**Hand-over note: microphone reflection filter**

I visited a dealer who supplies home studios and a rental firm. Their customers record vocals in untreated rooms, and the room is audible on every take. They want a passive sound-absorbing screen that sits on the microphone stand, behind the microphone, and shields its back and sides.

What they need:

- **Volume:** 3,000 a year.
- **Mounting:** a 3/8"-16 UNC male stud, from a stand or a clamp's support rod, ending in a shoulder or lock nut. At least 10 mm of thread must engage.
- **Transport:** it travels assembled in a case compartment 430 mm wide, 220 mm deep and 360 mm high.
- **Room inside:** 135 mm clear radius round the capsule, for shock mounts.
- **Cover:** at least 250 mm of height, because singers move.
- **Mass:** 3 kg at most, or light stands tip.
- **Sound, 500 Hz to 2 kHz:** at least 4 dB less passes through, and less than half of the energy comes back to the microphone.
- **Handling:** people grab it by the edges. A 10 N pinch should give no more than 1 mm. A 20 N push on the top edge must not bend anything for good.
- **Noise:** no buzz or rattle with a loud voice close by.
- **Surroundings:** indoors, with moist breath and sweaty hands. No rust.
- **Looks:** the back faces the camera and must carry our emblem and name, side by side.
- **Price:** works cost of at most €95, with no more than €40,000 for tooling.

We can machine, mill, turn, saw, punch, fold, press, weld and laser-cut in house, and we have an assembly bench. Our regular suppliers cover plastics moulding, castings, extrusions, forgings, springs, foams, textiles, timber, rubber, plating, painting and fasteners.

**Design reasoning**

## What the stand and the singer ask

The case allows a half-width of 215 mm and the microphone takes 135 mm of it. That leaves 80 mm for the wall, its lining and its fixings.

The worst load is a 20 N forward push on the top rail, because the weight pulls the same way. I carry a design mass of 2.4 kg, or 24 N. A half-round wall of mean radius 184 mm has its centre of mass 184 − 2 × 184/π = 67 mm in front of a mount under its back. At the underside of the plate that carries the socket, 302 mm below the top of the rail, the moment is 20 × 0.302 + 24 × 0.067 = 7.6 N m.

## Shape and wall

| Option, at the brief's limits | For | Against |
|---|---|---|
| Three flat panels in a U | no rolling | sides 270 to 350 mm apart face each other and resonate at 343/(2 × 0.27 to 0.35) = 635 to 490 Hz and at multiples of that, in the band |
| Foam shell up to 80 mm thick | cheapest | 10 N on a 20 x 20 mm fingertip is 25 kPa; soft acoustic foam yields at about 4 kPa |
| Solid metal shell, felt inside | stiff, blocks sound | returns whatever the felt lets through |
| **Half-round layered wall, open skins** | curved skins are stiff, and sound enters from both sides | many pieces |

I take the layered wall: outer radius 192 mm, 16 mm thick, 178° of arc, 299 mm high over its rails. The capsule sits at the centre, about level with the front edges.

From outside to inside, the wall is perforated skin, 3 mm felt, foil, 8 mm of air, foil, 3 mm felt and perforated skin. The foil is 0.02 mm thick and weighs 54 g/m². At 500 Hz its mass reactance is 2π × 500 × 0.054 = 170 Pa s/m, below the 415 of air, so sound moves it and the felt damps it. At 2 kHz it reaches 680 and returns more. A 0.1 mm foil would reach 850 at 500 Hz already and act more like a mirror.

## Keeping the echo off the microphone

A smooth half-round focuses what it returns on its centre, where the capsule is. Four flat fibre boards, 122 x 274 x 8 mm, line the hollow side and absorb part of the sound on its way in and out. They hardly spread the return: their faces leave the arc by only 11 mm, and the wavelength at 2 kHz is 172 mm. Their edges lean on the inner skin, leaving a pocket of air up to 10.9 mm deep. Adjacent front corners are 2.8 mm apart.

A hot-moulded curved lining would need heated tools. Flat boards need only a rule die, which suits the price.

If felt and board resist flow at 50 kPa s/m², 14 mm of them gives 700 Pa s/m. The loss is then 20 log(1 + 700/830) = 5.3 dB.

## A frame that keeps thin skins quiet

Two curved channel rails hold the wall's long edges. Five 6 mm uprights stand in the air gap, 1 mm clear of each foil, and folded strips close the ends.

Rolled skins spring back and loose edges buzz. All play is therefore on the inner side: 0.6 mm in the rails and 0.8 mm in the strips. Foam liners 1 mm thick fill it and press the wall outward. Pads 9 mm thick in the 8 mm gap carry that pressure across to the outer skin, and back the edges where hands grip.

Eight M4 tie bolts hold the layers. Stepped spacers pass through felt, foil and board, so metal carries the clamp and nothing soft can relax it. The bolts fall on the skins' hole lattices: 29 columns and 44 rows apart in the outer skin, 13 and 22 in the inner.

## Getting 7.6 N m into a thin rail

A socket fixed straight to the rail would load a 1.2 mm floor. A 3 mm floor sees (3/1.2)² = 6 times less bending stress for the same moment, so a pressed steel saddle, 196 mm across, straddles the rail.

Two M4 cross bolts and three M3 screws join saddle and rail. Each cross bolt's head bears on a 24 mm tube that passes freely through the inner lips and squeezes outer skin, rail lip and saddle lip together. At 1.2 N m the bolt pulls 1.2/(0.2 × 0.004) = 1,500 N, or 115 MPa on the tube's 13 mm² end.

The socket is welded in. Its weakest section, 11 mm outside and 8 mm inside, has a modulus of 94 mm³ and takes 81 MPa. A weld throat of 1.2 mm takes 7,600/(π × 11² × 1.2/4) = 67 MPa.

## Materials and processes at 3,000 a year

Steel skins would add 159 cm³ × 5.2 g/cm³ = 0.8 kg and take the 2.4 kg design mass past the limit, so the skins are aluminium. The tooling limit rules out a full-width perforating die; cluster tools on a turret punch do the work.

| Piece | Material | Process and what it asks |
|---|---|---|
| Skins | aluminium 5052-H32, 1 mm | turret punch, roll, anodise; plain margins |
| Rails | aluminium 6063-T6 | channel bent round a former, drilled afterwards, anodised; even wall |
| Uprights | steel 11SMnPb30 | sawn from 6 mm bright rod, drilled, tapped, zinc plated |
| End strips | steel DC01, 1 mm | progressive die, black nickel; drawn collars for threads |
| Saddle | steel DC01, 3 mm | pressed; lip holes drilled after forming; black nickel |
| Socket | steel S235 | turned, welded, tapped, black nickel |
| Cross tubes | steel S235 | sawn from 6 x 0.8 mm tube, zinc plated |
| Spacers | aluminium 5052-H32 | cold headed; no undercuts |
| Felts, boards, pads | felt; boards and pads of stiff polyester fibre | rule die; generous holes |
| Liners | foam | rule die, self-adhesive sheet |
| Badge | zinc | die cast, nickel plated; draft, studs along the pull |

Bought: foil on a 280 mm roll, M4 x 40 tie bolts, M4 x 35 cross bolts, M3 x 8 and M3 x 10 screws, dome nuts and washers.

## Building it from the back

1. Weld the socket into the saddle and plate them together.
2. Screw the uprights to the bottom rail, the middle three through the saddle.
3. Peen the badge to the outer skin.
4. On a cradle, lay up inner skin, felt, foil, gap spacers and pads. Add the outer felt with its foil, then the outer skin.
5. Fit liners, board spacers and boards, and tighten the tie bolts.
6. Lower the wall over the uprights into the bottom rail, and fit the cross tubes and bolts.
7. Pinch each end of the wall, slide on its strip, then screw on the top rail.

The skins stop 2 mm short of the top rail's floor, so the rail seats on the uprights and not on the wall.

## Check against the brief

| Target | Verdict |
|---|---|
| Case 430 x 220 x 360 mm | met: 386 x 193 x 320 mm over saddle and screw heads |
| Clear radius 135 mm | met: 153 mm at the tie-bolt heads |
| Cover 250 mm | met: 274 mm, the height of the boards |
| Mass 3 kg | met: about 1.4 kg of metal and 2.2 litres of felt and fibre, which even at 0.4 kg a litre make 2.3 kg; weigh the first one |
| Stud, 10 mm of thread | met: 13 mm |
| 4 dB less through | to be tested; 5.3 dB worked |
| Under half returned | to be tested; estimate 20 to 40% |
| 10 N pinch, 1 mm | to be tested; estimate 0.4 mm on each side, 0.8 mm in all, near a corner |
| 20 N push | to be tested; socket (81 MPa against a yield of 235) and weld (67 against the saddle's 140) have margin, and the saddle is estimated at 85 MPa against a yield of 140 |
| No buzz | to be tested; each screen is also shaken at the bench |
| No rust | steel is plated; to be tested in use |
| Emblem and name | room for both in the badge's two fields; the artwork is still to be added |
| €95 and €40,000 | not costed; parts, labour and tools must be priced before release; served by turret-punched skins, flat die-cut boards, stock rod and one rail section |

Weak spots, which I accept unless I call them open:

- The screen does little below 500 Hz.
- Quiet edges depend on foam and felt that may settle with age. This one stays open: a screen with aged liners and pads must stay free of buzz before release, or they must be made thicker.
- The end strips offer only 2.1 mm of thread.
- Only 0.95 mm of outer skin remains below each cross-bolt hole.
- Pinching the wall to fit the end strips is slow handwork.
- The air gap is as wide as it is to house the uprights.

design.py (build123d, millimetres) builds the pieces and their assembly, and ends with product, the parts list, where each made piece names the folder of its shop programs. Its other words: bodies: what moves as one, the first standing still; joins: how the copies of a body hold; order: each copy with the way it comes from, and how far; stands: false if it is held, hung or bolted down; mounted: what a wall, door or bench holds; set: formed after fitting; yearly: how many are made in a year; spec: the ratings, loads, sizes and flows of such a product.

FILE: design.py
from functools import cache
from math import cos, degrees, dist, radians, sin, sqrt

from build123d import *


# The wall is an arc about z, its convex back toward -y. Angles count from the middle of the back.
HEIGHT, ARC, WALL_R = 299, 178, 192
SKIN_T = 1
FELT_T, FOIL_T, AIR_GAP = 3, 0.02, 8  # the gap lies between the felts and clears the uprights by 1 a side
WALL_T = 2 * (SKIN_T + FELT_T) + AIR_GAP
MID_R, INNER_R = WALL_R - WALL_T / 2, WALL_R - WALL_T
LAYER_ARC = ARC - 1.5  # the layers end inside the end strips
M3_CLEAR, M4_CLOSE, M4_CLEAR = 3.4, 4.3, 4.5

# Rails. The outer skin lies against the outer lip, so all play is on the inner side.
RAIL_H, RAIL_T, RAIL_CORNER = 8, 1.2, 1.6
RAIL_INNER_H, RAIL_PLAY, LEAD_IN_W, LEAD_IN_H = 9, 0.6, 0.6, 1
RAIL_W, RAIL_R = WALL_T + RAIL_PLAY + 2 * RAIL_T, MID_R - RAIL_PLAY / 2
FLOOR_Z = HEIGHT / 2 - RAIL_T  # from mid-height

# Lower and upper edge of each layer. The skins stand on the bottom rail and end short of the top one.
SKIN_EDGES = (-FLOOR_Z, FLOOR_Z - 2)
FELT_EDGES = (-FLOOR_Z + 0.5, FLOOR_Z + 0.6)  # squeezed at the top
FOIL_W = 280  # of the roll

# Perforation, in staggered rows
HOLE_D, HOLE_PITCH, COLUMNS, ROWS = 4, 5, 116, 65
ROW_PITCH = 4.4  # a little over 60 degree stagger, so that all tie bolts fall on holes
STEP = degrees(HOLE_PITCH / (WALL_R - SKIN_T / 2))
BOARD_ARC, ROD_Z = 29 * STEP, 22 * ROW_PITCH  # tie bolts: between their columns, and from mid-height
INNER_STEP, INNER_ROW_PITCH, INNER_COLUMNS, INNER_ROWS = BOARD_ARC / 13, 8.8, 52, 31
BOARD_ANGLES = [k * BOARD_ARC for k in (-1.5, -0.5, 0.5, 1.5)]
RODS = [(a, z) for a in BOARD_ANGLES for z in (-ROD_Z, ROD_Z)]

# Saddle and socket. The cross bolts draw the rail against the saddle's outer lip, so all play is on the inner side.
SADDLE_ARC, SADDLE_T, SADDLE_H, SADDLE_BEND, SADDLE_CORNER = 60, 3, 11, 1.5, 2.5
SADDLE_INNER_H, SADDLE_INNER_W, SADDLE_PLAY = 14, 160, 0.6  # the inner lip rises round the tubes
SADDLE_W, SADDLE_R = RAIL_W + SADDLE_PLAY + 2 * SADDLE_T, RAIL_R - SADDLE_PLAY / 2
BOLT_ANGLES, BOLT_Z = (-13 * STEP, 13 * STEP), 4.3  # cross bolts, above the rail's underside
TUBE_D, TUBE_WALL, TUBE_L = 6, 0.8, 24  # round each cross bolt
TUBE_CLOSE, TUBE_CLEAR, TUBE_NOTCH = 6.1, 6.5, 7  # its way through the rail, the saddle and the layers
SOCKET_D, SOCKET_L, SOCKET_EDGE = 15, 14.5, 1.2
SOCKET_THREAD, SOCKET_PITCH = 3 / 8 * 25.4, 25.4 / 16  # 3/8"-16 UNC, for a microphone stand or a clamp's support rod
THREAD_L, BORE_D, BORE_L = 13, 8, 15.5
SPIGOT_D, SPIGOT_HOLE, WELD_BEVEL = 11, 11.2, 1.5  # spigot and hole are bevelled to a V for the weld

# Uprights and end strips
UPRIGHT_ANGLES = [k * 27.5 for k in range(-2, 3)]
UPRIGHT_D, UPRIGHT_L, UPRIGHT_EDGE = 6, 2 * FLOOR_Z, 0.4
UPRIGHT_THREAD, UPRIGHT_DRILL = 8, 11  # M3 in both ends
STRIP_T, STRIP_BEND, STRIP_FLANGE = 1, 1, 9
STRIP_PLAY = 0.8  # as in the rails, all on the inner side
STRIP_W, STRIP_H = WALL_T + STRIP_PLAY + 2 * STRIP_T, HEIGHT - 2 * RAIL_INNER_H - 1
STRIP_R = MID_R - STRIP_PLAY / 2
NECK_W, TAB_W, TAB_L, TAB_HOLE = 14, 7, 13, 8  # the neck shuts the rail's end, and the tab runs between the felts
TAB_THREAD, TAB_COLLAR = 3, 1.1  # M3 in a drawn collar
SLOT_L, SLOT_W, SLOT_PITCH, SLOTS = 7, 4, 9, 30

# Pads in the air gap back the skins' edges. Foam liners fill the play, and press the wall against the frame's outer side.
PAD_T, LINER_T = 9, 1  # before they are squeezed
PAD_R, RAIL_LINER_R = MID_R + PAD_T / 2, INNER_R + (LINER_T - RAIL_PLAY) / 2  # each centred in the gap that it fills
PAD_ANGLES = [side * a for side in (-1, 1) for a in (10, 40, 70)]  # along both rails, clear of uprights and cross tubes
PAD_ARC, PAD_H, LINER_H = 14, 10, 5
END_PAD_ARC, END_LINER_ARC = 6, 2  # as high as the end strips' flanges

# Felts, foils, boards and their spacers
SLEEVE_D, COLLAR_D, SPACER_EDGE = 7.8, 12, 0.3
SLEEVE_HOLE, COLLAR_HOLE, RECESS_L = 8, 13, 2.2
OUTER_FOIL_HOLE, INNER_FOIL_HOLE = SLEEVE_HOLE + 1, COLLAR_HOLE + 1  # the spacers pass through with clearance all round
BOARD_W, BOARD_H, BOARD_T, BOARD_CORNER, BOARD_SQUEEZE = 122, 274, 8, 2, 1.2
BOARD_R = sqrt(INNER_R**2 - (BOARD_W / 2) ** 2)  # back face; its edges lean on the inner skin
SEAT_R = BOARD_R - BOARD_T + BOARD_SQUEEZE  # where the wide washer seats
SAG, COLLAR_SAG = 0.04, 0.1  # of a hollow face under the flat end of a sleeve, and of a collar
SLEEVE_L = 0.9 * FELT_T  # the collar dents the outer foil and squeezes its felt by a tenth
# Diameter and length of each step, from the microphone's side
GAP_SPACER = [(SLEEVE_D, SLEEVE_L), (COLLAR_D, WALL_T - 2 * SKIN_T - SLEEVE_L - SAG), (SLEEVE_D, SLEEVE_L)]
BOARD_SPACER = [(SLEEVE_D, BOARD_R - SEAT_R), (COLLAR_D, INNER_R - BOARD_R - COLLAR_SAG)]

# Badge, without its lettering
BADGE_W, BADGE_H, BADGE_T, BADGE_CORNER, BADGE_Z = 79, 40, 2, 2.5, 18.5 * ROW_PITCH
BORDER, FIELD_DEPTH, FIELD_CORNER, BADGE_EDGE, DRAFT = 3.5, 0.8, 1.5, 0.5, 3
STUD_D, STUD_DRAFT, STUD_HEAD_D, STUD_HEAD_H = 3.6, 2, 5.5, 1
STUD_ANGLE = radians(5.5 * STEP)  # through the sixth hole from the middle
STUDS = [(side * (WALL_R - SKIN_T / 2) * sin(STUD_ANGLE), -ROW_PITCH / 2) for side in (-1, 1)]
STUD_ROOT = WALL_R * cos(STUD_ANGLE) + 0.5

# Bought fasteners
WASHER_T, WIDE_WASHER_T, LOCK_WASHER_T, TIE_BOLT_L, CROSS_BOLT_L = 0.8, 1, 0.9, 40, 35
RAIL_WASHER_T = 0.8  # a spring washer under each rail screw

# Outer radius of each lining
OUTER_FELT_R = WALL_R - SKIN_T
OUTER_FOIL_R = OUTER_FELT_R - FELT_T
INNER_FELT_R = INNER_R + SKIN_T + FELT_T
INNER_FOIL_R = INNER_FELT_R + FOIL_T
NOTCH_Z = BOLT_Z - HEIGHT / 2  # the cross bolts, from mid-height
BASE = (Align.CENTER, Align.CENTER, Align.MIN)


def radial(angle, r, z=0):
    """A place on the wall, its z pointing out of the back."""
    return Rot(0, 0, angle) * Pos(0, -r, z) * Rot(90, 0, 0)


def upright(angle, z=0, r=MID_R):
    """A place in the wall's air gap, its z pointing up."""
    return Rot(0, 0, angle) * Pos(0, -r, z)


def section_plane(angle):
    return Plane.XZ.rotated((0, 0, angle - 90))


# The end strips' places: z up, x along the wall toward its middle
ENDS = [upright(-ARC / 2, r=STRIP_R), upright(ARC / 2, r=STRIP_R) * Rot(0, 0, 180)]
RAIL_SCREWS = [upright(a) for a in UPRIGHT_ANGLES] + [end * Pos(TAB_HOLE, 0) for end in ENDS]
SADDLE_SCREWS, OPEN_SCREWS = RAIL_SCREWS[1:4:2], RAIL_SCREWS[:1] + RAIL_SCREWS[4:]  # under the bottom rail


def curved_sheet(r, t, low, high, arc=LAYER_ARC):
    with BuildPart() as sheet:
        with BuildSketch(section_plane(-arc / 2)), Locations((r, low)):
            Rectangle(t, high - low, align=(Align.MAX, Align.MIN))
        revolve(axis=Axis.Z, revolution_arc=arc)
    return sheet.part


def tube_notch():
    """The room that a cross tube needs in the lower edge of a layer."""
    with BuildPart() as notch:
        with BuildSketch(), Locations((0, -RAIL_H / 2)):
            SlotCenterToCenter(RAIL_H, TUBE_NOTCH, rotation=90)
        extrude(amount=WALL_T, both=True)
    return notch.part


def channel(width, height, t, corner):
    with BuildSketch() as section:
        Rectangle(width, height, align=(Align.CENTER, Align.MIN))
        fillet(section.vertices().group_by(Axis.Y)[0], corner)
        with Locations((0, t)):
            RectangleRounded(width - 2 * t, 2 * height, corner - t, align=(Align.CENTER, Align.MIN), mode=Mode.SUBTRACT)
    return section.sketch


def perforated_skin(r, row_pitch, rows, bolt_cut):
    """A skin is a stack of bands, one for each row of holes, sewn between two plain margins."""
    @cache
    def band(holes):
        faces = curved_sheet(r, SKIN_T, -row_pitch / 2, row_pitch / 2).faces()
        sides = faces.filter_by(GeomType.CYLINDER).sort_by(SortBy.AREA)
        ends = faces.filter_by(GeomType.PLANE).sort_by(SortBy.AREA)[:2]
        rims = [[radial(a, at) * Wire.make_circle(d / 2) for a, d in holes] for at in (r - SKIN_T, r)]
        bores = [radial(a, r - SKIN_T) * Face.extrude(Edge.make_circle(d / 2), (0, 0, SKIN_T)) for a, d in holes]
        return Shell([*(side.make_holes(rim) for side, rim in zip(sides, rims)), *ends, *bores])

    field_z = len(rows) * row_pitch / 2
    top = curved_sheet(r, SKIN_T, field_z, SKIN_EDGES[1])
    with BuildPart() as bottom:
        add(curved_sheet(r, SKIN_T, SKIN_EDGES[0], -field_z))
        with Locations([radial(a, r, NOTCH_Z) for a in BOLT_ANGLES]):
            add(bolt_cut, mode=Mode.SUBTRACT)
    margins = top.faces().sort_by(Axis.Z)[1:] + bottom.faces().sort_by(Axis.Z)[:-1]
    return Solid(Shell([*margins, *(Pos(0, 0, z) * band(holes) for z, holes in rows.items())]))


def hole_rows(d, bolt_d, step, row_pitch, columns, rows):
    """Each row's height, and the angle and size of its holes. A tie bolt takes the place of a hole."""
    field = {}
    for k in range(-(rows // 2), rows // 2 + 1):
        z = k * row_pitch
        count = columns - round((z - ROD_Z) / row_pitch) % 2
        angles = [(i - (count - 1) / 2) * step for i in range(count)]
        field[z] = tuple((a, bolt_d if any(dist((a, z), rod) < 0.1 for rod in RODS) else d) for a in angles)
    return field


def make_outer_skin():  # the cross bolts pass through its lower margin
    rows = hole_rows(HOLE_D, M4_CLOSE, STEP, ROW_PITCH, COLUMNS, ROWS)
    return perforated_skin(WALL_R, ROW_PITCH, rows, Cylinder(M4_CLOSE / 2, WALL_T))


def make_inner_skin():  # eight of its holes pilot the gap spacers
    rows = hole_rows(SLEEVE_HOLE, SLEEVE_HOLE, INNER_STEP, INNER_ROW_PITCH, INNER_COLUMNS, INNER_ROWS)
    return perforated_skin(INNER_R + SKIN_T, INNER_ROW_PITCH, rows, tube_notch())


def lining(r, t, edges, hole):
    with BuildPart() as layer:
        add(curved_sheet(r, t, *edges))
        with Locations([radial(a, r, z) for a, z in RODS]):
            Cylinder(hole / 2, WALL_T, mode=Mode.SUBTRACT)
    return layer.part


def felt(r, hole):
    with BuildPart() as layer:
        add(lining(r, FELT_T, FELT_EDGES, hole))
        with Locations([radial(a, r, NOTCH_Z) for a in BOLT_ANGLES]):
            add(tube_notch(), mode=Mode.SUBTRACT)
    return layer.part


def make_outer_felt():
    return felt(OUTER_FELT_R, SLEEVE_HOLE)


def make_inner_felt():
    return felt(INNER_FELT_R, COLLAR_HOLE)


def make_outer_foil():  # a limp membrane off the roll, cut alone to its own arc and taped to its felt on the curve
    return lining(OUTER_FOIL_R, FOIL_T, (-FOIL_W / 2, FOIL_W / 2), OUTER_FOIL_HOLE)


def make_inner_foil():  # as the outer foil
    return lining(INNER_FOIL_R, FOIL_T, (-FOIL_W / 2, FOIL_W / 2), INNER_FOIL_HOLE)


def make_rail_pad():  # firm fibre board, which squeezes each felt by a sixth
    return curved_sheet(PAD_R, PAD_T, -PAD_H / 2, PAD_H / 2, PAD_ARC)


def make_end_pad():  # as the rail pad
    return curved_sheet(PAD_R, PAD_T, -STRIP_H / 2, STRIP_H / 2, END_PAD_ARC)


def make_rail_liner():  # self-adhesive foam between the inner skin and a rail's inner lip
    return curved_sheet(RAIL_LINER_R, LINER_T, -LINER_H / 2, LINER_H / 2, PAD_ARC)


def make_end_liner():  # the same under an end strip's inner flange
    return curved_sheet(INNER_R, LINER_T, -STRIP_H / 2, STRIP_H / 2, END_LINER_ARC)


def rail_lip(side, height):
    """A lip's corners, from the rail's underside over the lead-in to the floor, which is square so that the skins seat."""
    outside, inside = RAIL_W / 2, RAIL_W / 2 - RAIL_T
    corners = [(outside, 0), (outside, height), (inside + LEAD_IN_W, height), (inside, height - LEAD_IN_H), (inside, RAIL_T)]
    return [(side * x, z) for x, z in corners]


def make_top_rail():
    with BuildPart() as rail:
        with BuildSketch(section_plane(-ARC / 2)) as section, Locations((RAIL_R, 0)):
            Polygon(*rail_lip(1, RAIL_H), *reversed(rail_lip(-1, RAIL_INNER_H)), align=None)
            fillet(section.vertices().group_by(Axis.Y)[0], RAIL_CORNER)
        revolve(axis=Axis.Z, revolution_arc=ARC)
        with Locations(RAIL_SCREWS):
            Hole(M3_CLEAR / 2, RAIL_H)
    return rail.part


def cross_holes(part, z, inner_d):
    """The outer lip takes the cross bolt, the inner lip its tube."""
    with BuildPart() as drilled:
        add(part)
        with Locations([radial(a, MID_R, z) for a in BOLT_ANGLES]):
            Cylinder(M4_CLEAR / 2, SADDLE_W, align=BASE, mode=Mode.SUBTRACT)
            Cylinder(inner_d / 2, SADDLE_W, align=(Align.CENTER, Align.CENTER, Align.MAX), mode=Mode.SUBTRACT)
    return drilled.part


def make_bottom_rail():
    return cross_holes(make_top_rail(), BOLT_Z, TUBE_CLOSE)


def make_saddle():
    with BuildPart() as inner_lip:
        add(curved_sheet(SADDLE_R - SADDLE_W / 2 + SADDLE_T, SADDLE_T, SADDLE_H, SADDLE_INNER_H, SADDLE_ARC))
        with BuildSketch(Plane.XZ):
            RectangleRounded(SADDLE_INNER_W, 2 * SADDLE_INNER_H, SADDLE_CORNER)
        extrude(amount=WALL_R, mode=Mode.INTERSECT)
    with BuildPart() as saddle:
        with BuildSketch(section_plane(-SADDLE_ARC / 2)), Locations((SADDLE_R, 0)):
            add(channel(SADDLE_W, SADDLE_H, SADDLE_T, SADDLE_BEND + SADDLE_T))
        revolve(axis=Axis.Z, revolution_arc=SADDLE_ARC)
        with BuildSketch(Plane.XZ):  # the outer lip's corners are trimmed round
            RectangleRounded(saddle.part.bounding_box().size.X, 2 * SADDLE_H, SADDLE_CORNER)
        extrude(amount=2 * WALL_R, mode=Mode.INTERSECT)
        add(inner_lip.part)
        with Locations(upright(0, SADDLE_T)):
            CounterSinkHole(SPIGOT_HOLE / 2, SPIGOT_HOLE / 2 + WELD_BEVEL, SADDLE_H, 90)
        with Locations(SADDLE_SCREWS):
            Hole(M3_CLEAR / 2, SADDLE_H)
    return cross_holes(saddle.part, SADDLE_T + BOLT_Z, TUBE_CLEAR)


def make_cross_tube():  # leads the bolt's pull past the inner lips, onto outer skin, rail and saddle
    with BuildPart() as tube:
        Cylinder(TUBE_D / 2, TUBE_L, align=BASE)
        Hole(TUBE_D / 2 - TUBE_WALL)
    return tube.part


def make_socket():
    with BuildPart() as socket:
        Cylinder(SOCKET_D / 2, SOCKET_L, align=BASE)
        fillet(socket.edges().sort_by(Axis.Z)[0], SOCKET_EDGE)
        Cylinder(SPIGOT_D / 2, SOCKET_L + SADDLE_T, align=BASE)
        chamfer(socket.edges().sort_by(Axis.Z)[-1], WELD_BEVEL)
        with Locations(Rot(180, 0, 0)):  # the middle upright's screw seats on the bore's floor, beyond the thread
            CounterBoreHole(BORE_D / 2, SOCKET_THREAD / 2, THREAD_L, BORE_L)
        Hole(M3_CLEAR / 2)
    return socket.part


def make_upright():
    with BuildPart() as rod:
        Cylinder(UPRIGHT_D / 2, UPRIGHT_L)
        chamfer(rod.edges().filter_by(GeomType.CIRCLE), UPRIGHT_EDGE)
        with Locations(Pos(0, 0, UPRIGHT_L / 2), Rot(180, 0, 0) * Pos(0, 0, UPRIGHT_L / 2)):
            CounterBoreHole(2.5 / 2, 3 / 2, UPRIGHT_THREAD, UPRIGHT_DRILL)  # M3
    return rod.part


def make_end_strip():
    corner = STRIP_BEND + STRIP_T
    with BuildPart() as strip:
        with BuildSketch():
            add(channel(STRIP_W, STRIP_FLANGE, STRIP_T, corner), rotation=-90)
        extrude(amount=STRIP_H / 2, both=True)
        Box(STRIP_T, NECK_W, UPRIGHT_L - 2 * corner, align=(Align.MIN, Align.CENTER, Align.CENTER))
        with BuildSketch(Plane.XZ):  # the web runs on into a tab at each end
            add(channel(UPRIGHT_L, TAB_L, STRIP_T, corner), rotation=-90)
        extrude(amount=TAB_W / 2, both=True)
        with BuildSketch(Plane.YZ), GridLocations(0, SLOT_PITCH, 1, SLOTS):
            SlotOverall(SLOT_L, SLOT_W)
        extrude(amount=STRIP_T, mode=Mode.SUBTRACT)
        with Locations([(TAB_HOLE, 0, side * (FLOOR_Z - STRIP_T - TAB_COLLAR / 2)) for side in (-1, 1)]):
            Cylinder((TAB_THREAD + STRIP_T) / 2, TAB_COLLAR)
        with Locations((TAB_HOLE, 0)):
            Hole(TAB_THREAD / 2, HEIGHT)
    return strip.part


def spacer(steps, recess=0):
    with BuildPart() as sleeve:
        z = 0
        for d, length in steps:
            with Locations((0, 0, z)):
                Cylinder(d / 2, length, align=BASE)
            z += length
        fillet(sleeve.edges().filter_by(GeomType.CIRCLE), SPACER_EDGE)
        Hole(M4_CLOSE / 2)
        if recess:
            with Locations((0, 0, z)):
                Hole(SLEEVE_HOLE / 2, recess)
    return sleeve.part


def make_gap_spacer():  # alike at both ends: one sleeve is its pilot in the inner skin, the other bears on the outer skin
    return spacer(GAP_SPACER)


def make_board_spacer():  # sits on the gap spacer's pilot, bears on the inner skin and carries the board
    return spacer(BOARD_SPACER, RECESS_L)


def make_board():
    with BuildPart() as board:
        with BuildSketch():
            RectangleRounded(BOARD_W, BOARD_H, BOARD_CORNER)
            with GridLocations(0, 2 * ROD_Z, 1, 2):
                Circle(SLEEVE_HOLE / 2, mode=Mode.SUBTRACT)
        extrude(amount=BOARD_T)
    return board.part


def cast_badge(stud_l):
    """The badge before its studs are peened."""
    face_r, field_w = WALL_R + BADGE_T, (BADGE_W - 3 * BORDER) / 2
    with BuildPart() as fields:
        with BuildSketch(Plane.XZ.offset(face_r)), GridLocations(field_w + BORDER, 0, 2, 1):
            RectangleRounded(field_w, BADGE_H - 2 * BORDER, FIELD_CORNER)
        extrude(amount=-4 * BADGE_T, taper=DRAFT)
        Cylinder(face_r - FIELD_DEPTH, BADGE_H, mode=Mode.SUBTRACT)
    with BuildPart() as badge:
        with BuildSketch(Plane.XZ.offset(WALL_R - 3 * BADGE_T)):
            RectangleRounded(BADGE_W, BADGE_H, BADGE_CORNER)
        extrude(amount=5 * BADGE_T, taper=DRAFT)
        add(curved_sheet(face_r, BADGE_T, -BADGE_H, BADGE_H, 60), mode=Mode.INTERSECT)
        add(fields.part, mode=Mode.SUBTRACT)
        fillet(max(badge.faces(), key=lambda face: len(face.inner_wires())).edges(), BADGE_EDGE)
        with BuildSketch(Plane.XZ.offset(STUD_ROOT)), Locations(STUDS):
            Circle(STUD_D / 2)
        extrude(amount=-stud_l, taper=STUD_DRAFT)
    return badge.part


def make_badge():
    with BuildPart() as badge:
        with BuildSketch(Plane.XZ.offset(STUD_ROOT)), Locations(STUDS):
            Circle(STUD_HEAD_D / 2)
        extrude(amount=-4 * SKIN_T)
        add(curved_sheet(WALL_R - SKIN_T, STUD_HEAD_H, -BADGE_H, BADGE_H, 60), mode=Mode.INTERSECT)  # peened heads
        add(cast_badge(2 * SKIN_T))
    return badge.part


def make_pan_screw(d, length, head_d, head_h):  # ISO 7045
    with BuildPart() as screw:
        Cylinder(head_d / 2, head_h, align=BASE)
        fillet(screw.edges().sort_by(Axis.Z)[-1], head_h / 2)
        with BuildSketch(Plane.XY.offset(head_h)):
            Rectangle(d, d / 5)
            Rectangle(d / 5, d)
        extrude(amount=-0.6 * head_h, mode=Mode.SUBTRACT)
        with Locations((0, 0, -length)):
            Cylinder(d / 2, length, align=BASE)
    return screw.part


def make_dome_nut():  # DIN 1587 M4
    with BuildPart() as nut:
        with BuildSketch():
            RegularPolygon(3.5, 6, major_radius=False)
        extrude(amount=3.2)
        Cylinder(3.3, 8, align=BASE)
        fillet(nut.edges().sort_by(Axis.Z)[-1], 3.2)
        Cylinder(2, 4.8, align=BASE, mode=Mode.SUBTRACT)
    return nut.part


def make_washer(bore, d, t):  # ISO 7089, ISO 7093, and DIN 127 as pressed flat
    with BuildPart() as washer:
        Cylinder(d / 2, t, align=BASE)
        Hole(bore / 2)
    return washer.part


if __name__ == "__main__":
    RAIL_Z = SOCKET_L + SADDLE_T
    wall, flip = Pos(0, 0, RAIL_Z + HEIGHT / 2), Rot(0, 180, 0)
    saddle_out, tie_head = SADDLE_R + SADDLE_W / 2, SEAT_R - WIDE_WASHER_T - LOCK_WASHER_T
    tube_end = WALL_R - SKIN_T - SAG - TUBE_L
    cross_head = tube_end - LOCK_WASHER_T

    on_rails = [Pos(0, 0, RAIL_Z + HEIGHT) * place for place in RAIL_SCREWS] + [Pos(0, 0, RAIL_Z) * place * flip for place in OPEN_SCREWS]

    def on_rods(r):
        return [wall * radial(a, r, z) for a, z in RODS]

    def on_bolts(r):
        return [radial(a, r, RAIL_Z + BOLT_Z) for a in BOLT_ANGLES]

    def along_rails(height):
        return [wall * Rot(0, 0, a) * Pos(0, 0, side * (SKIN_EDGES[1] - height / 2)) for a in PAD_ANGLES for side in (-1, 1)]

    def at_ends(arc):
        return [wall * Rot(0, 0, side * (LAYER_ARC - arc) / 2) for side in (-1, 1)]

    rail_pad, end_pad, rail_liner, end_liner = make_rail_pad(), make_end_pad(), make_rail_liner(), make_end_liner()
    end_strip, post, tube, board = make_end_strip(), make_upright(), make_cross_tube(), make_board()
    gap_spacer, board_spacer, nut = make_gap_spacer(), make_board_spacer(), make_dome_nut()
    washer, wide_washer = make_washer(4.3, 9, WASHER_T), make_washer(4.3, 12, WIDE_WASHER_T)
    lock_washer, rail_washer = make_washer(4.1, 7.6, LOCK_WASHER_T), make_washer(3.1, 6.2, RAIL_WASHER_T)
    rail_screw, saddle_screw = make_pan_screw(3, 8, 5.6, 2.4), make_pan_screw(3, 10, 5.6, 2.4)
    tie_bolt, cross_bolt = make_pan_screw(4, TIE_BOLT_L, 8, 3.1), make_pan_screw(4, CROSS_BOLT_L, 8, 3.1)
    assembly = Compound(children=[
        upright(0) * make_socket(),  # Socket-1
        Pos(0, 0, SOCKET_L) * make_saddle(),  # Saddle-1
        Pos(0, 0, RAIL_Z) * make_bottom_rail(),  # Bottom rail-1
        Pos(0, 0, RAIL_Z + HEIGHT) * flip * make_top_rail(),  # Top rail-1
        wall * make_outer_skin(),  # Outer skin-1
        wall * make_outer_felt(),  # Outer felt-1
        wall * make_outer_foil(),  # Outer foil-1
        wall * make_inner_foil(),  # Inner foil-1
        wall * make_inner_felt(),  # Inner felt-1
        wall * make_inner_skin(),  # Inner skin-1
        wall * Pos(0, 0, BADGE_Z) * make_badge(),  # Badge-1
        *[wall * upright(a) * post for a in UPRIGHT_ANGLES],  # Upright
        *[wall * end * end_strip for end in ENDS],  # End strip
        *[place * rail_pad for place in along_rails(PAD_H)],  # Rail pad
        *[place * end_pad for place in at_ends(END_PAD_ARC)],  # End pad
        *[place * rail_liner for place in along_rails(LINER_H)],  # Rail liner
        *[place * end_liner for place in at_ends(END_LINER_ARC)],  # End liner
        *[wall * radial(a, BOARD_R - BOARD_T) * board for a in BOARD_ANGLES],  # Board
        *[place * gap_spacer for place in on_rods(INNER_R + SKIN_T - SLEEVE_L)],  # Gap spacer
        *[place * board_spacer for place in on_rods(SEAT_R)],  # Board spacer
        *[place * tube for place in on_bolts(tube_end)],  # Cross tube
        *[place * wide_washer for place in on_rods(SEAT_R - WIDE_WASHER_T)],  # Wide washer
        *[place * lock_washer for place in on_rods(tie_head) + on_bolts(cross_head)],  # Lock washer
        *[place * flip * tie_bolt for place in on_rods(tie_head)],  # Tie bolt
        *[place * flip * cross_bolt for place in on_bolts(cross_head)],  # Cross bolt
        *[place * washer for place in on_rods(WALL_R) + on_bolts(saddle_out)],  # Washer
        *[place * nut for place in on_rods(WALL_R + WASHER_T) + on_bolts(saddle_out + WASHER_T)],  # Dome nut
        *[place * rail_washer for place in on_rails],  # Rail washer
        *[place * Pos(0, 0, RAIL_WASHER_T) * rail_screw for place in on_rails],  # Rail screw
        *[Pos(0, 0, SOCKET_L) * place * flip * saddle_screw for place in SADDLE_SCREWS],  # Saddle screw
        upright(0, BORE_L) * flip * saddle_screw,  # Saddle screw-3
    ])


def copies(name, first, last):
    return [f"{name}-{k}" for k in range(first, last + 1)]


def put(names, way, travel):
    return {"put": names, "from": way, "travel": travel}


def put_radially(name, first, angles, side, travel):
    """One step for each copy, from the back (side 1) or from the microphone's side (-1)."""
    return [put([f"{name}-{k}"], [side * sin(radians(a)), -side * cos(radians(a)), 0], travel) for k, a in enumerate(angles, first)]


UP, DOWN, FRONT, BACK = [0, 0, 1], [0, 0, -1], [0, 1, 0], [0, -1, 0]
ROD_ANGLES = [a for a, z in RODS]
RAIL_ANGLES, END_ANGLES = [a for a in PAD_ANGLES for rail in range(2)], (-LAYER_ARC / 2, LAYER_ARC / 2)
SKIN, RAIL = "#78787c anodised aluminium", "#1c1d1e anodised aluminium"
BLACK, NUT = "#1c1d1e nickel", "#4a4644 chrome"  # black nickel
FOIL = {"bought": f"reinforced aluminium foil {FOIL_T} x {FOIL_W}, off the roll", "material": "aluminium", "finish": "aluminium",
        "grams": 10, "flexible": True}
product = {
    "name": "Microphone reflection filter",
    "yearly": 3000,
    "pieces": {
        "Socket": {"folder": "socket", "material": "mild steel S235", "finish": BLACK},
        "Saddle": {"folder": "saddle", "material": "steel DC01", "finish": BLACK},
        "Bottom rail": {"folder": "bottom_rail", "material": "aluminium 6063-T6", "finish": RAIL},
        "Top rail": {"folder": "top_rail", "material": "aluminium 6063-T6", "finish": RAIL},
        "Outer skin": {"folder": "outer_skin", "material": "aluminium 5052-H32", "finish": SKIN},
        "Outer felt": {"folder": "outer_felt", "material": "felt", "finish": "#e41e2c felt"},
        "Outer foil": FOIL,
        "Inner foil": FOIL,
        "Inner felt": {"folder": "inner_felt", "material": "felt", "finish": "#e41e2c felt"},
        "Inner skin": {"folder": "inner_skin", "material": "aluminium 5052-H32", "finish": SKIN},
        "Badge": {"folder": "badge", "material": "zinc", "finish": "#8a8a8c nickel", "set": True},
        "Upright": {"folder": "upright", "material": "free-cutting steel 11SMnPb30", "finish": "zinc steel"},
        "End strip": {"folder": "end_strip", "material": "steel DC01", "finish": BLACK},
        "Board": {"folder": "board", "material": "felt", "finish": "#28282a felt"},  # stiff polyester fibre board, bought hot-pressed in sheets
        "Rail pad": {"folder": "rail_pad", "material": "felt", "finish": "#28282a felt"},
        "End pad": {"folder": "end_pad", "material": "felt", "finish": "#28282a felt"},
        "Rail liner": {"folder": "rail_liner", "material": "foam", "finish": "black foam"},
        "End liner": {"folder": "end_liner", "material": "foam", "finish": "black foam"},
        "Gap spacer": {"folder": "gap_spacer", "material": "aluminium 5052-H32", "finish": "aluminium"},
        "Board spacer": {"folder": "board_spacer", "material": "aluminium 5052-H32", "finish": "aluminium"},
        "Cross tube": {"folder": "cross_tube", "material": "mild steel S235", "finish": "zinc steel"},
        "Tie bolt": {"bought": f"ISO7045 M4x{TIE_BOLT_L}", "finish": NUT},
        "Washer": {"bought": "ISO7089 M4", "finish": "chrome"},
        "Wide washer": {"bought": "ISO 7093 wide washer M4", "material": "steel", "finish": NUT, "grams": 0.8},
        "Lock washer": {"bought": "DIN 127 spring lock washer M4", "material": "spring steel", "finish": NUT, "grams": 0.2},
        "Dome nut": {"bought": "DIN1587 M4", "finish": NUT},
        "Cross bolt": {"bought": f"ISO7045 M4x{CROSS_BOLT_L}", "finish": NUT},
        "Rail washer": {"bought": "DIN 127 spring lock washer M3", "material": "spring steel", "finish": NUT, "grams": 0.1},
        "Rail screw": {"bought": "ISO7045 M3x8", "finish": NUT},
        "Saddle screw": {"bought": "ISO7045 M3x10", "finish": NUT},  # set with thread lock; no paint lies in what it clamps
    },
    "bodies": {"screen": []},
    "joins": [["Socket-1", "Saddle-1", "weld"],  # TIG in the V round the spigot; the bead stays below the rail's seat
              ["Badge-1", "Outer skin-1", "stake"],
              # transfer tape round the margins only, so that felts and foils stay free to breathe
              ["Inner felt-1", "Inner skin-1", "glue"], ["Inner foil-1", "Inner felt-1", "glue"],
              ["Outer felt-1", "Outer skin-1", "glue"], ["Outer foil-1", "Outer felt-1", "glue"],
              # pads and liners are self-adhesive on one face
              *[[pad, "Inner felt-1", "glue"] for pad in copies("Rail pad", 1, 12)],
              *[[pad, "Inner foil-1", "glue"] for pad in copies("End pad", 1, 2)],
              *[[liner, "Inner skin-1", "glue"] for liner in copies("Rail liner", 1, 12) + copies("End liner", 1, 2)]],
    "order": [
        {"put": ["Saddle-1"]},
        put(["Socket-1"], DOWN, 10),
        put(["Bottom rail-1"], UP, 15),
        put(copies("Upright", 1, 5), UP, 15),
        put(copies("Rail washer", 8, 9), DOWN, 10),
        put(copies("Rail screw", 8, 9) + copies("Saddle screw", 1, 3), DOWN, 30),
        # The outer foil is taped to its felt in a hollow former of the wall's curve.
        {"group": "outer lining", "steps": [{"put": ["Outer felt-1"]}, put(["Outer foil-1"], FRONT, 200)]},
        {"group": "back", "steps": [{"put": ["Outer skin-1"]}, put(["Badge-1"], BACK, 15)]},
        # The wall is laid up back upward on a cradle, and bolted before it meets the frame.
        {"group": "wall", "steps": [
            {"put": ["Inner skin-1"]},
            put(["Inner felt-1"], BACK, 200),
            put(["Inner foil-1"], BACK, 200),
            *put_radially("Gap spacer", 1, ROD_ANGLES, 1, 20),
            *put_radially("Rail pad", 1, RAIL_ANGLES, 1, 10),
            *put_radially("End pad", 1, END_ANGLES, 1, 10),
            put(["@outer lining"], BACK, 200),  # limp: it is wrapped on from the middle and buttoned over the sleeves
            put(["@back"], BACK, 200),
            *put_radially("Rail liner", 1, RAIL_ANGLES, -1, 10),
            *put_radially("End liner", 1, END_ANGLES, -1, 10),
            *put_radially("Board spacer", 1, ROD_ANGLES, -1, 30),
            *put_radially("Board", 1, BOARD_ANGLES, -1, 30),
            *put_radially("Wide washer", 1, ROD_ANGLES, -1, 10),
            *put_radially("Lock washer", 1, ROD_ANGLES, -1, 10),
            *put_radially("Tie bolt", 1, ROD_ANGLES, -1, 45),
            *put_radially("Washer", 1, ROD_ANGLES, 1, 10),
            *put_radially("Dome nut", 1, ROD_ANGLES, 1, 10)]},
        put(["@wall"], UP, 310),
        *put_radially("Cross tube", 1, BOLT_ANGLES, -1, 30),
        *put_radially("Lock washer", 9, BOLT_ANGLES, -1, 10),
        *put_radially("Cross bolt", 1, BOLT_ANGLES, -1, 40),
        *put_radially("Washer", 9, BOLT_ANGLES, 1, 10),
        *put_radially("Dome nut", 9, BOLT_ANGLES, 1, 10),
        # Each end of the wall is pinched while its strip slides on.
        *[put([f"End strip-{k}"], [*-end.x_axis.direction], 20) for k, end in enumerate(ENDS, 1)],
        put(copies("Rail washer", 10, 11), DOWN, 10),
        put(copies("Rail screw", 10, 11), DOWN, 15),
        put(["Top rail-1"], UP, 15),
        put(copies("Rail washer", 1, 7), UP, 10),
        put(copies("Rail screw", 1, 7), UP, 15),
    ],
    "stands": False,
    "mounted": ["Socket-1"],  # on a stand's stud, or the support rod of a stand clamp
    "spec": {"size": [390, 200, 320], "grams": 2400, "mates": [["Socket-1", "3/8-16"]],  # nominal
             # about the push that tips a microphone stand
             "loads": [{"on": "Top rail-1", "newtons": 20, "way": FRONT, "at": [0, -MID_R, SOCKET_L + SADDLE_T + HEIGHT]}]},
}
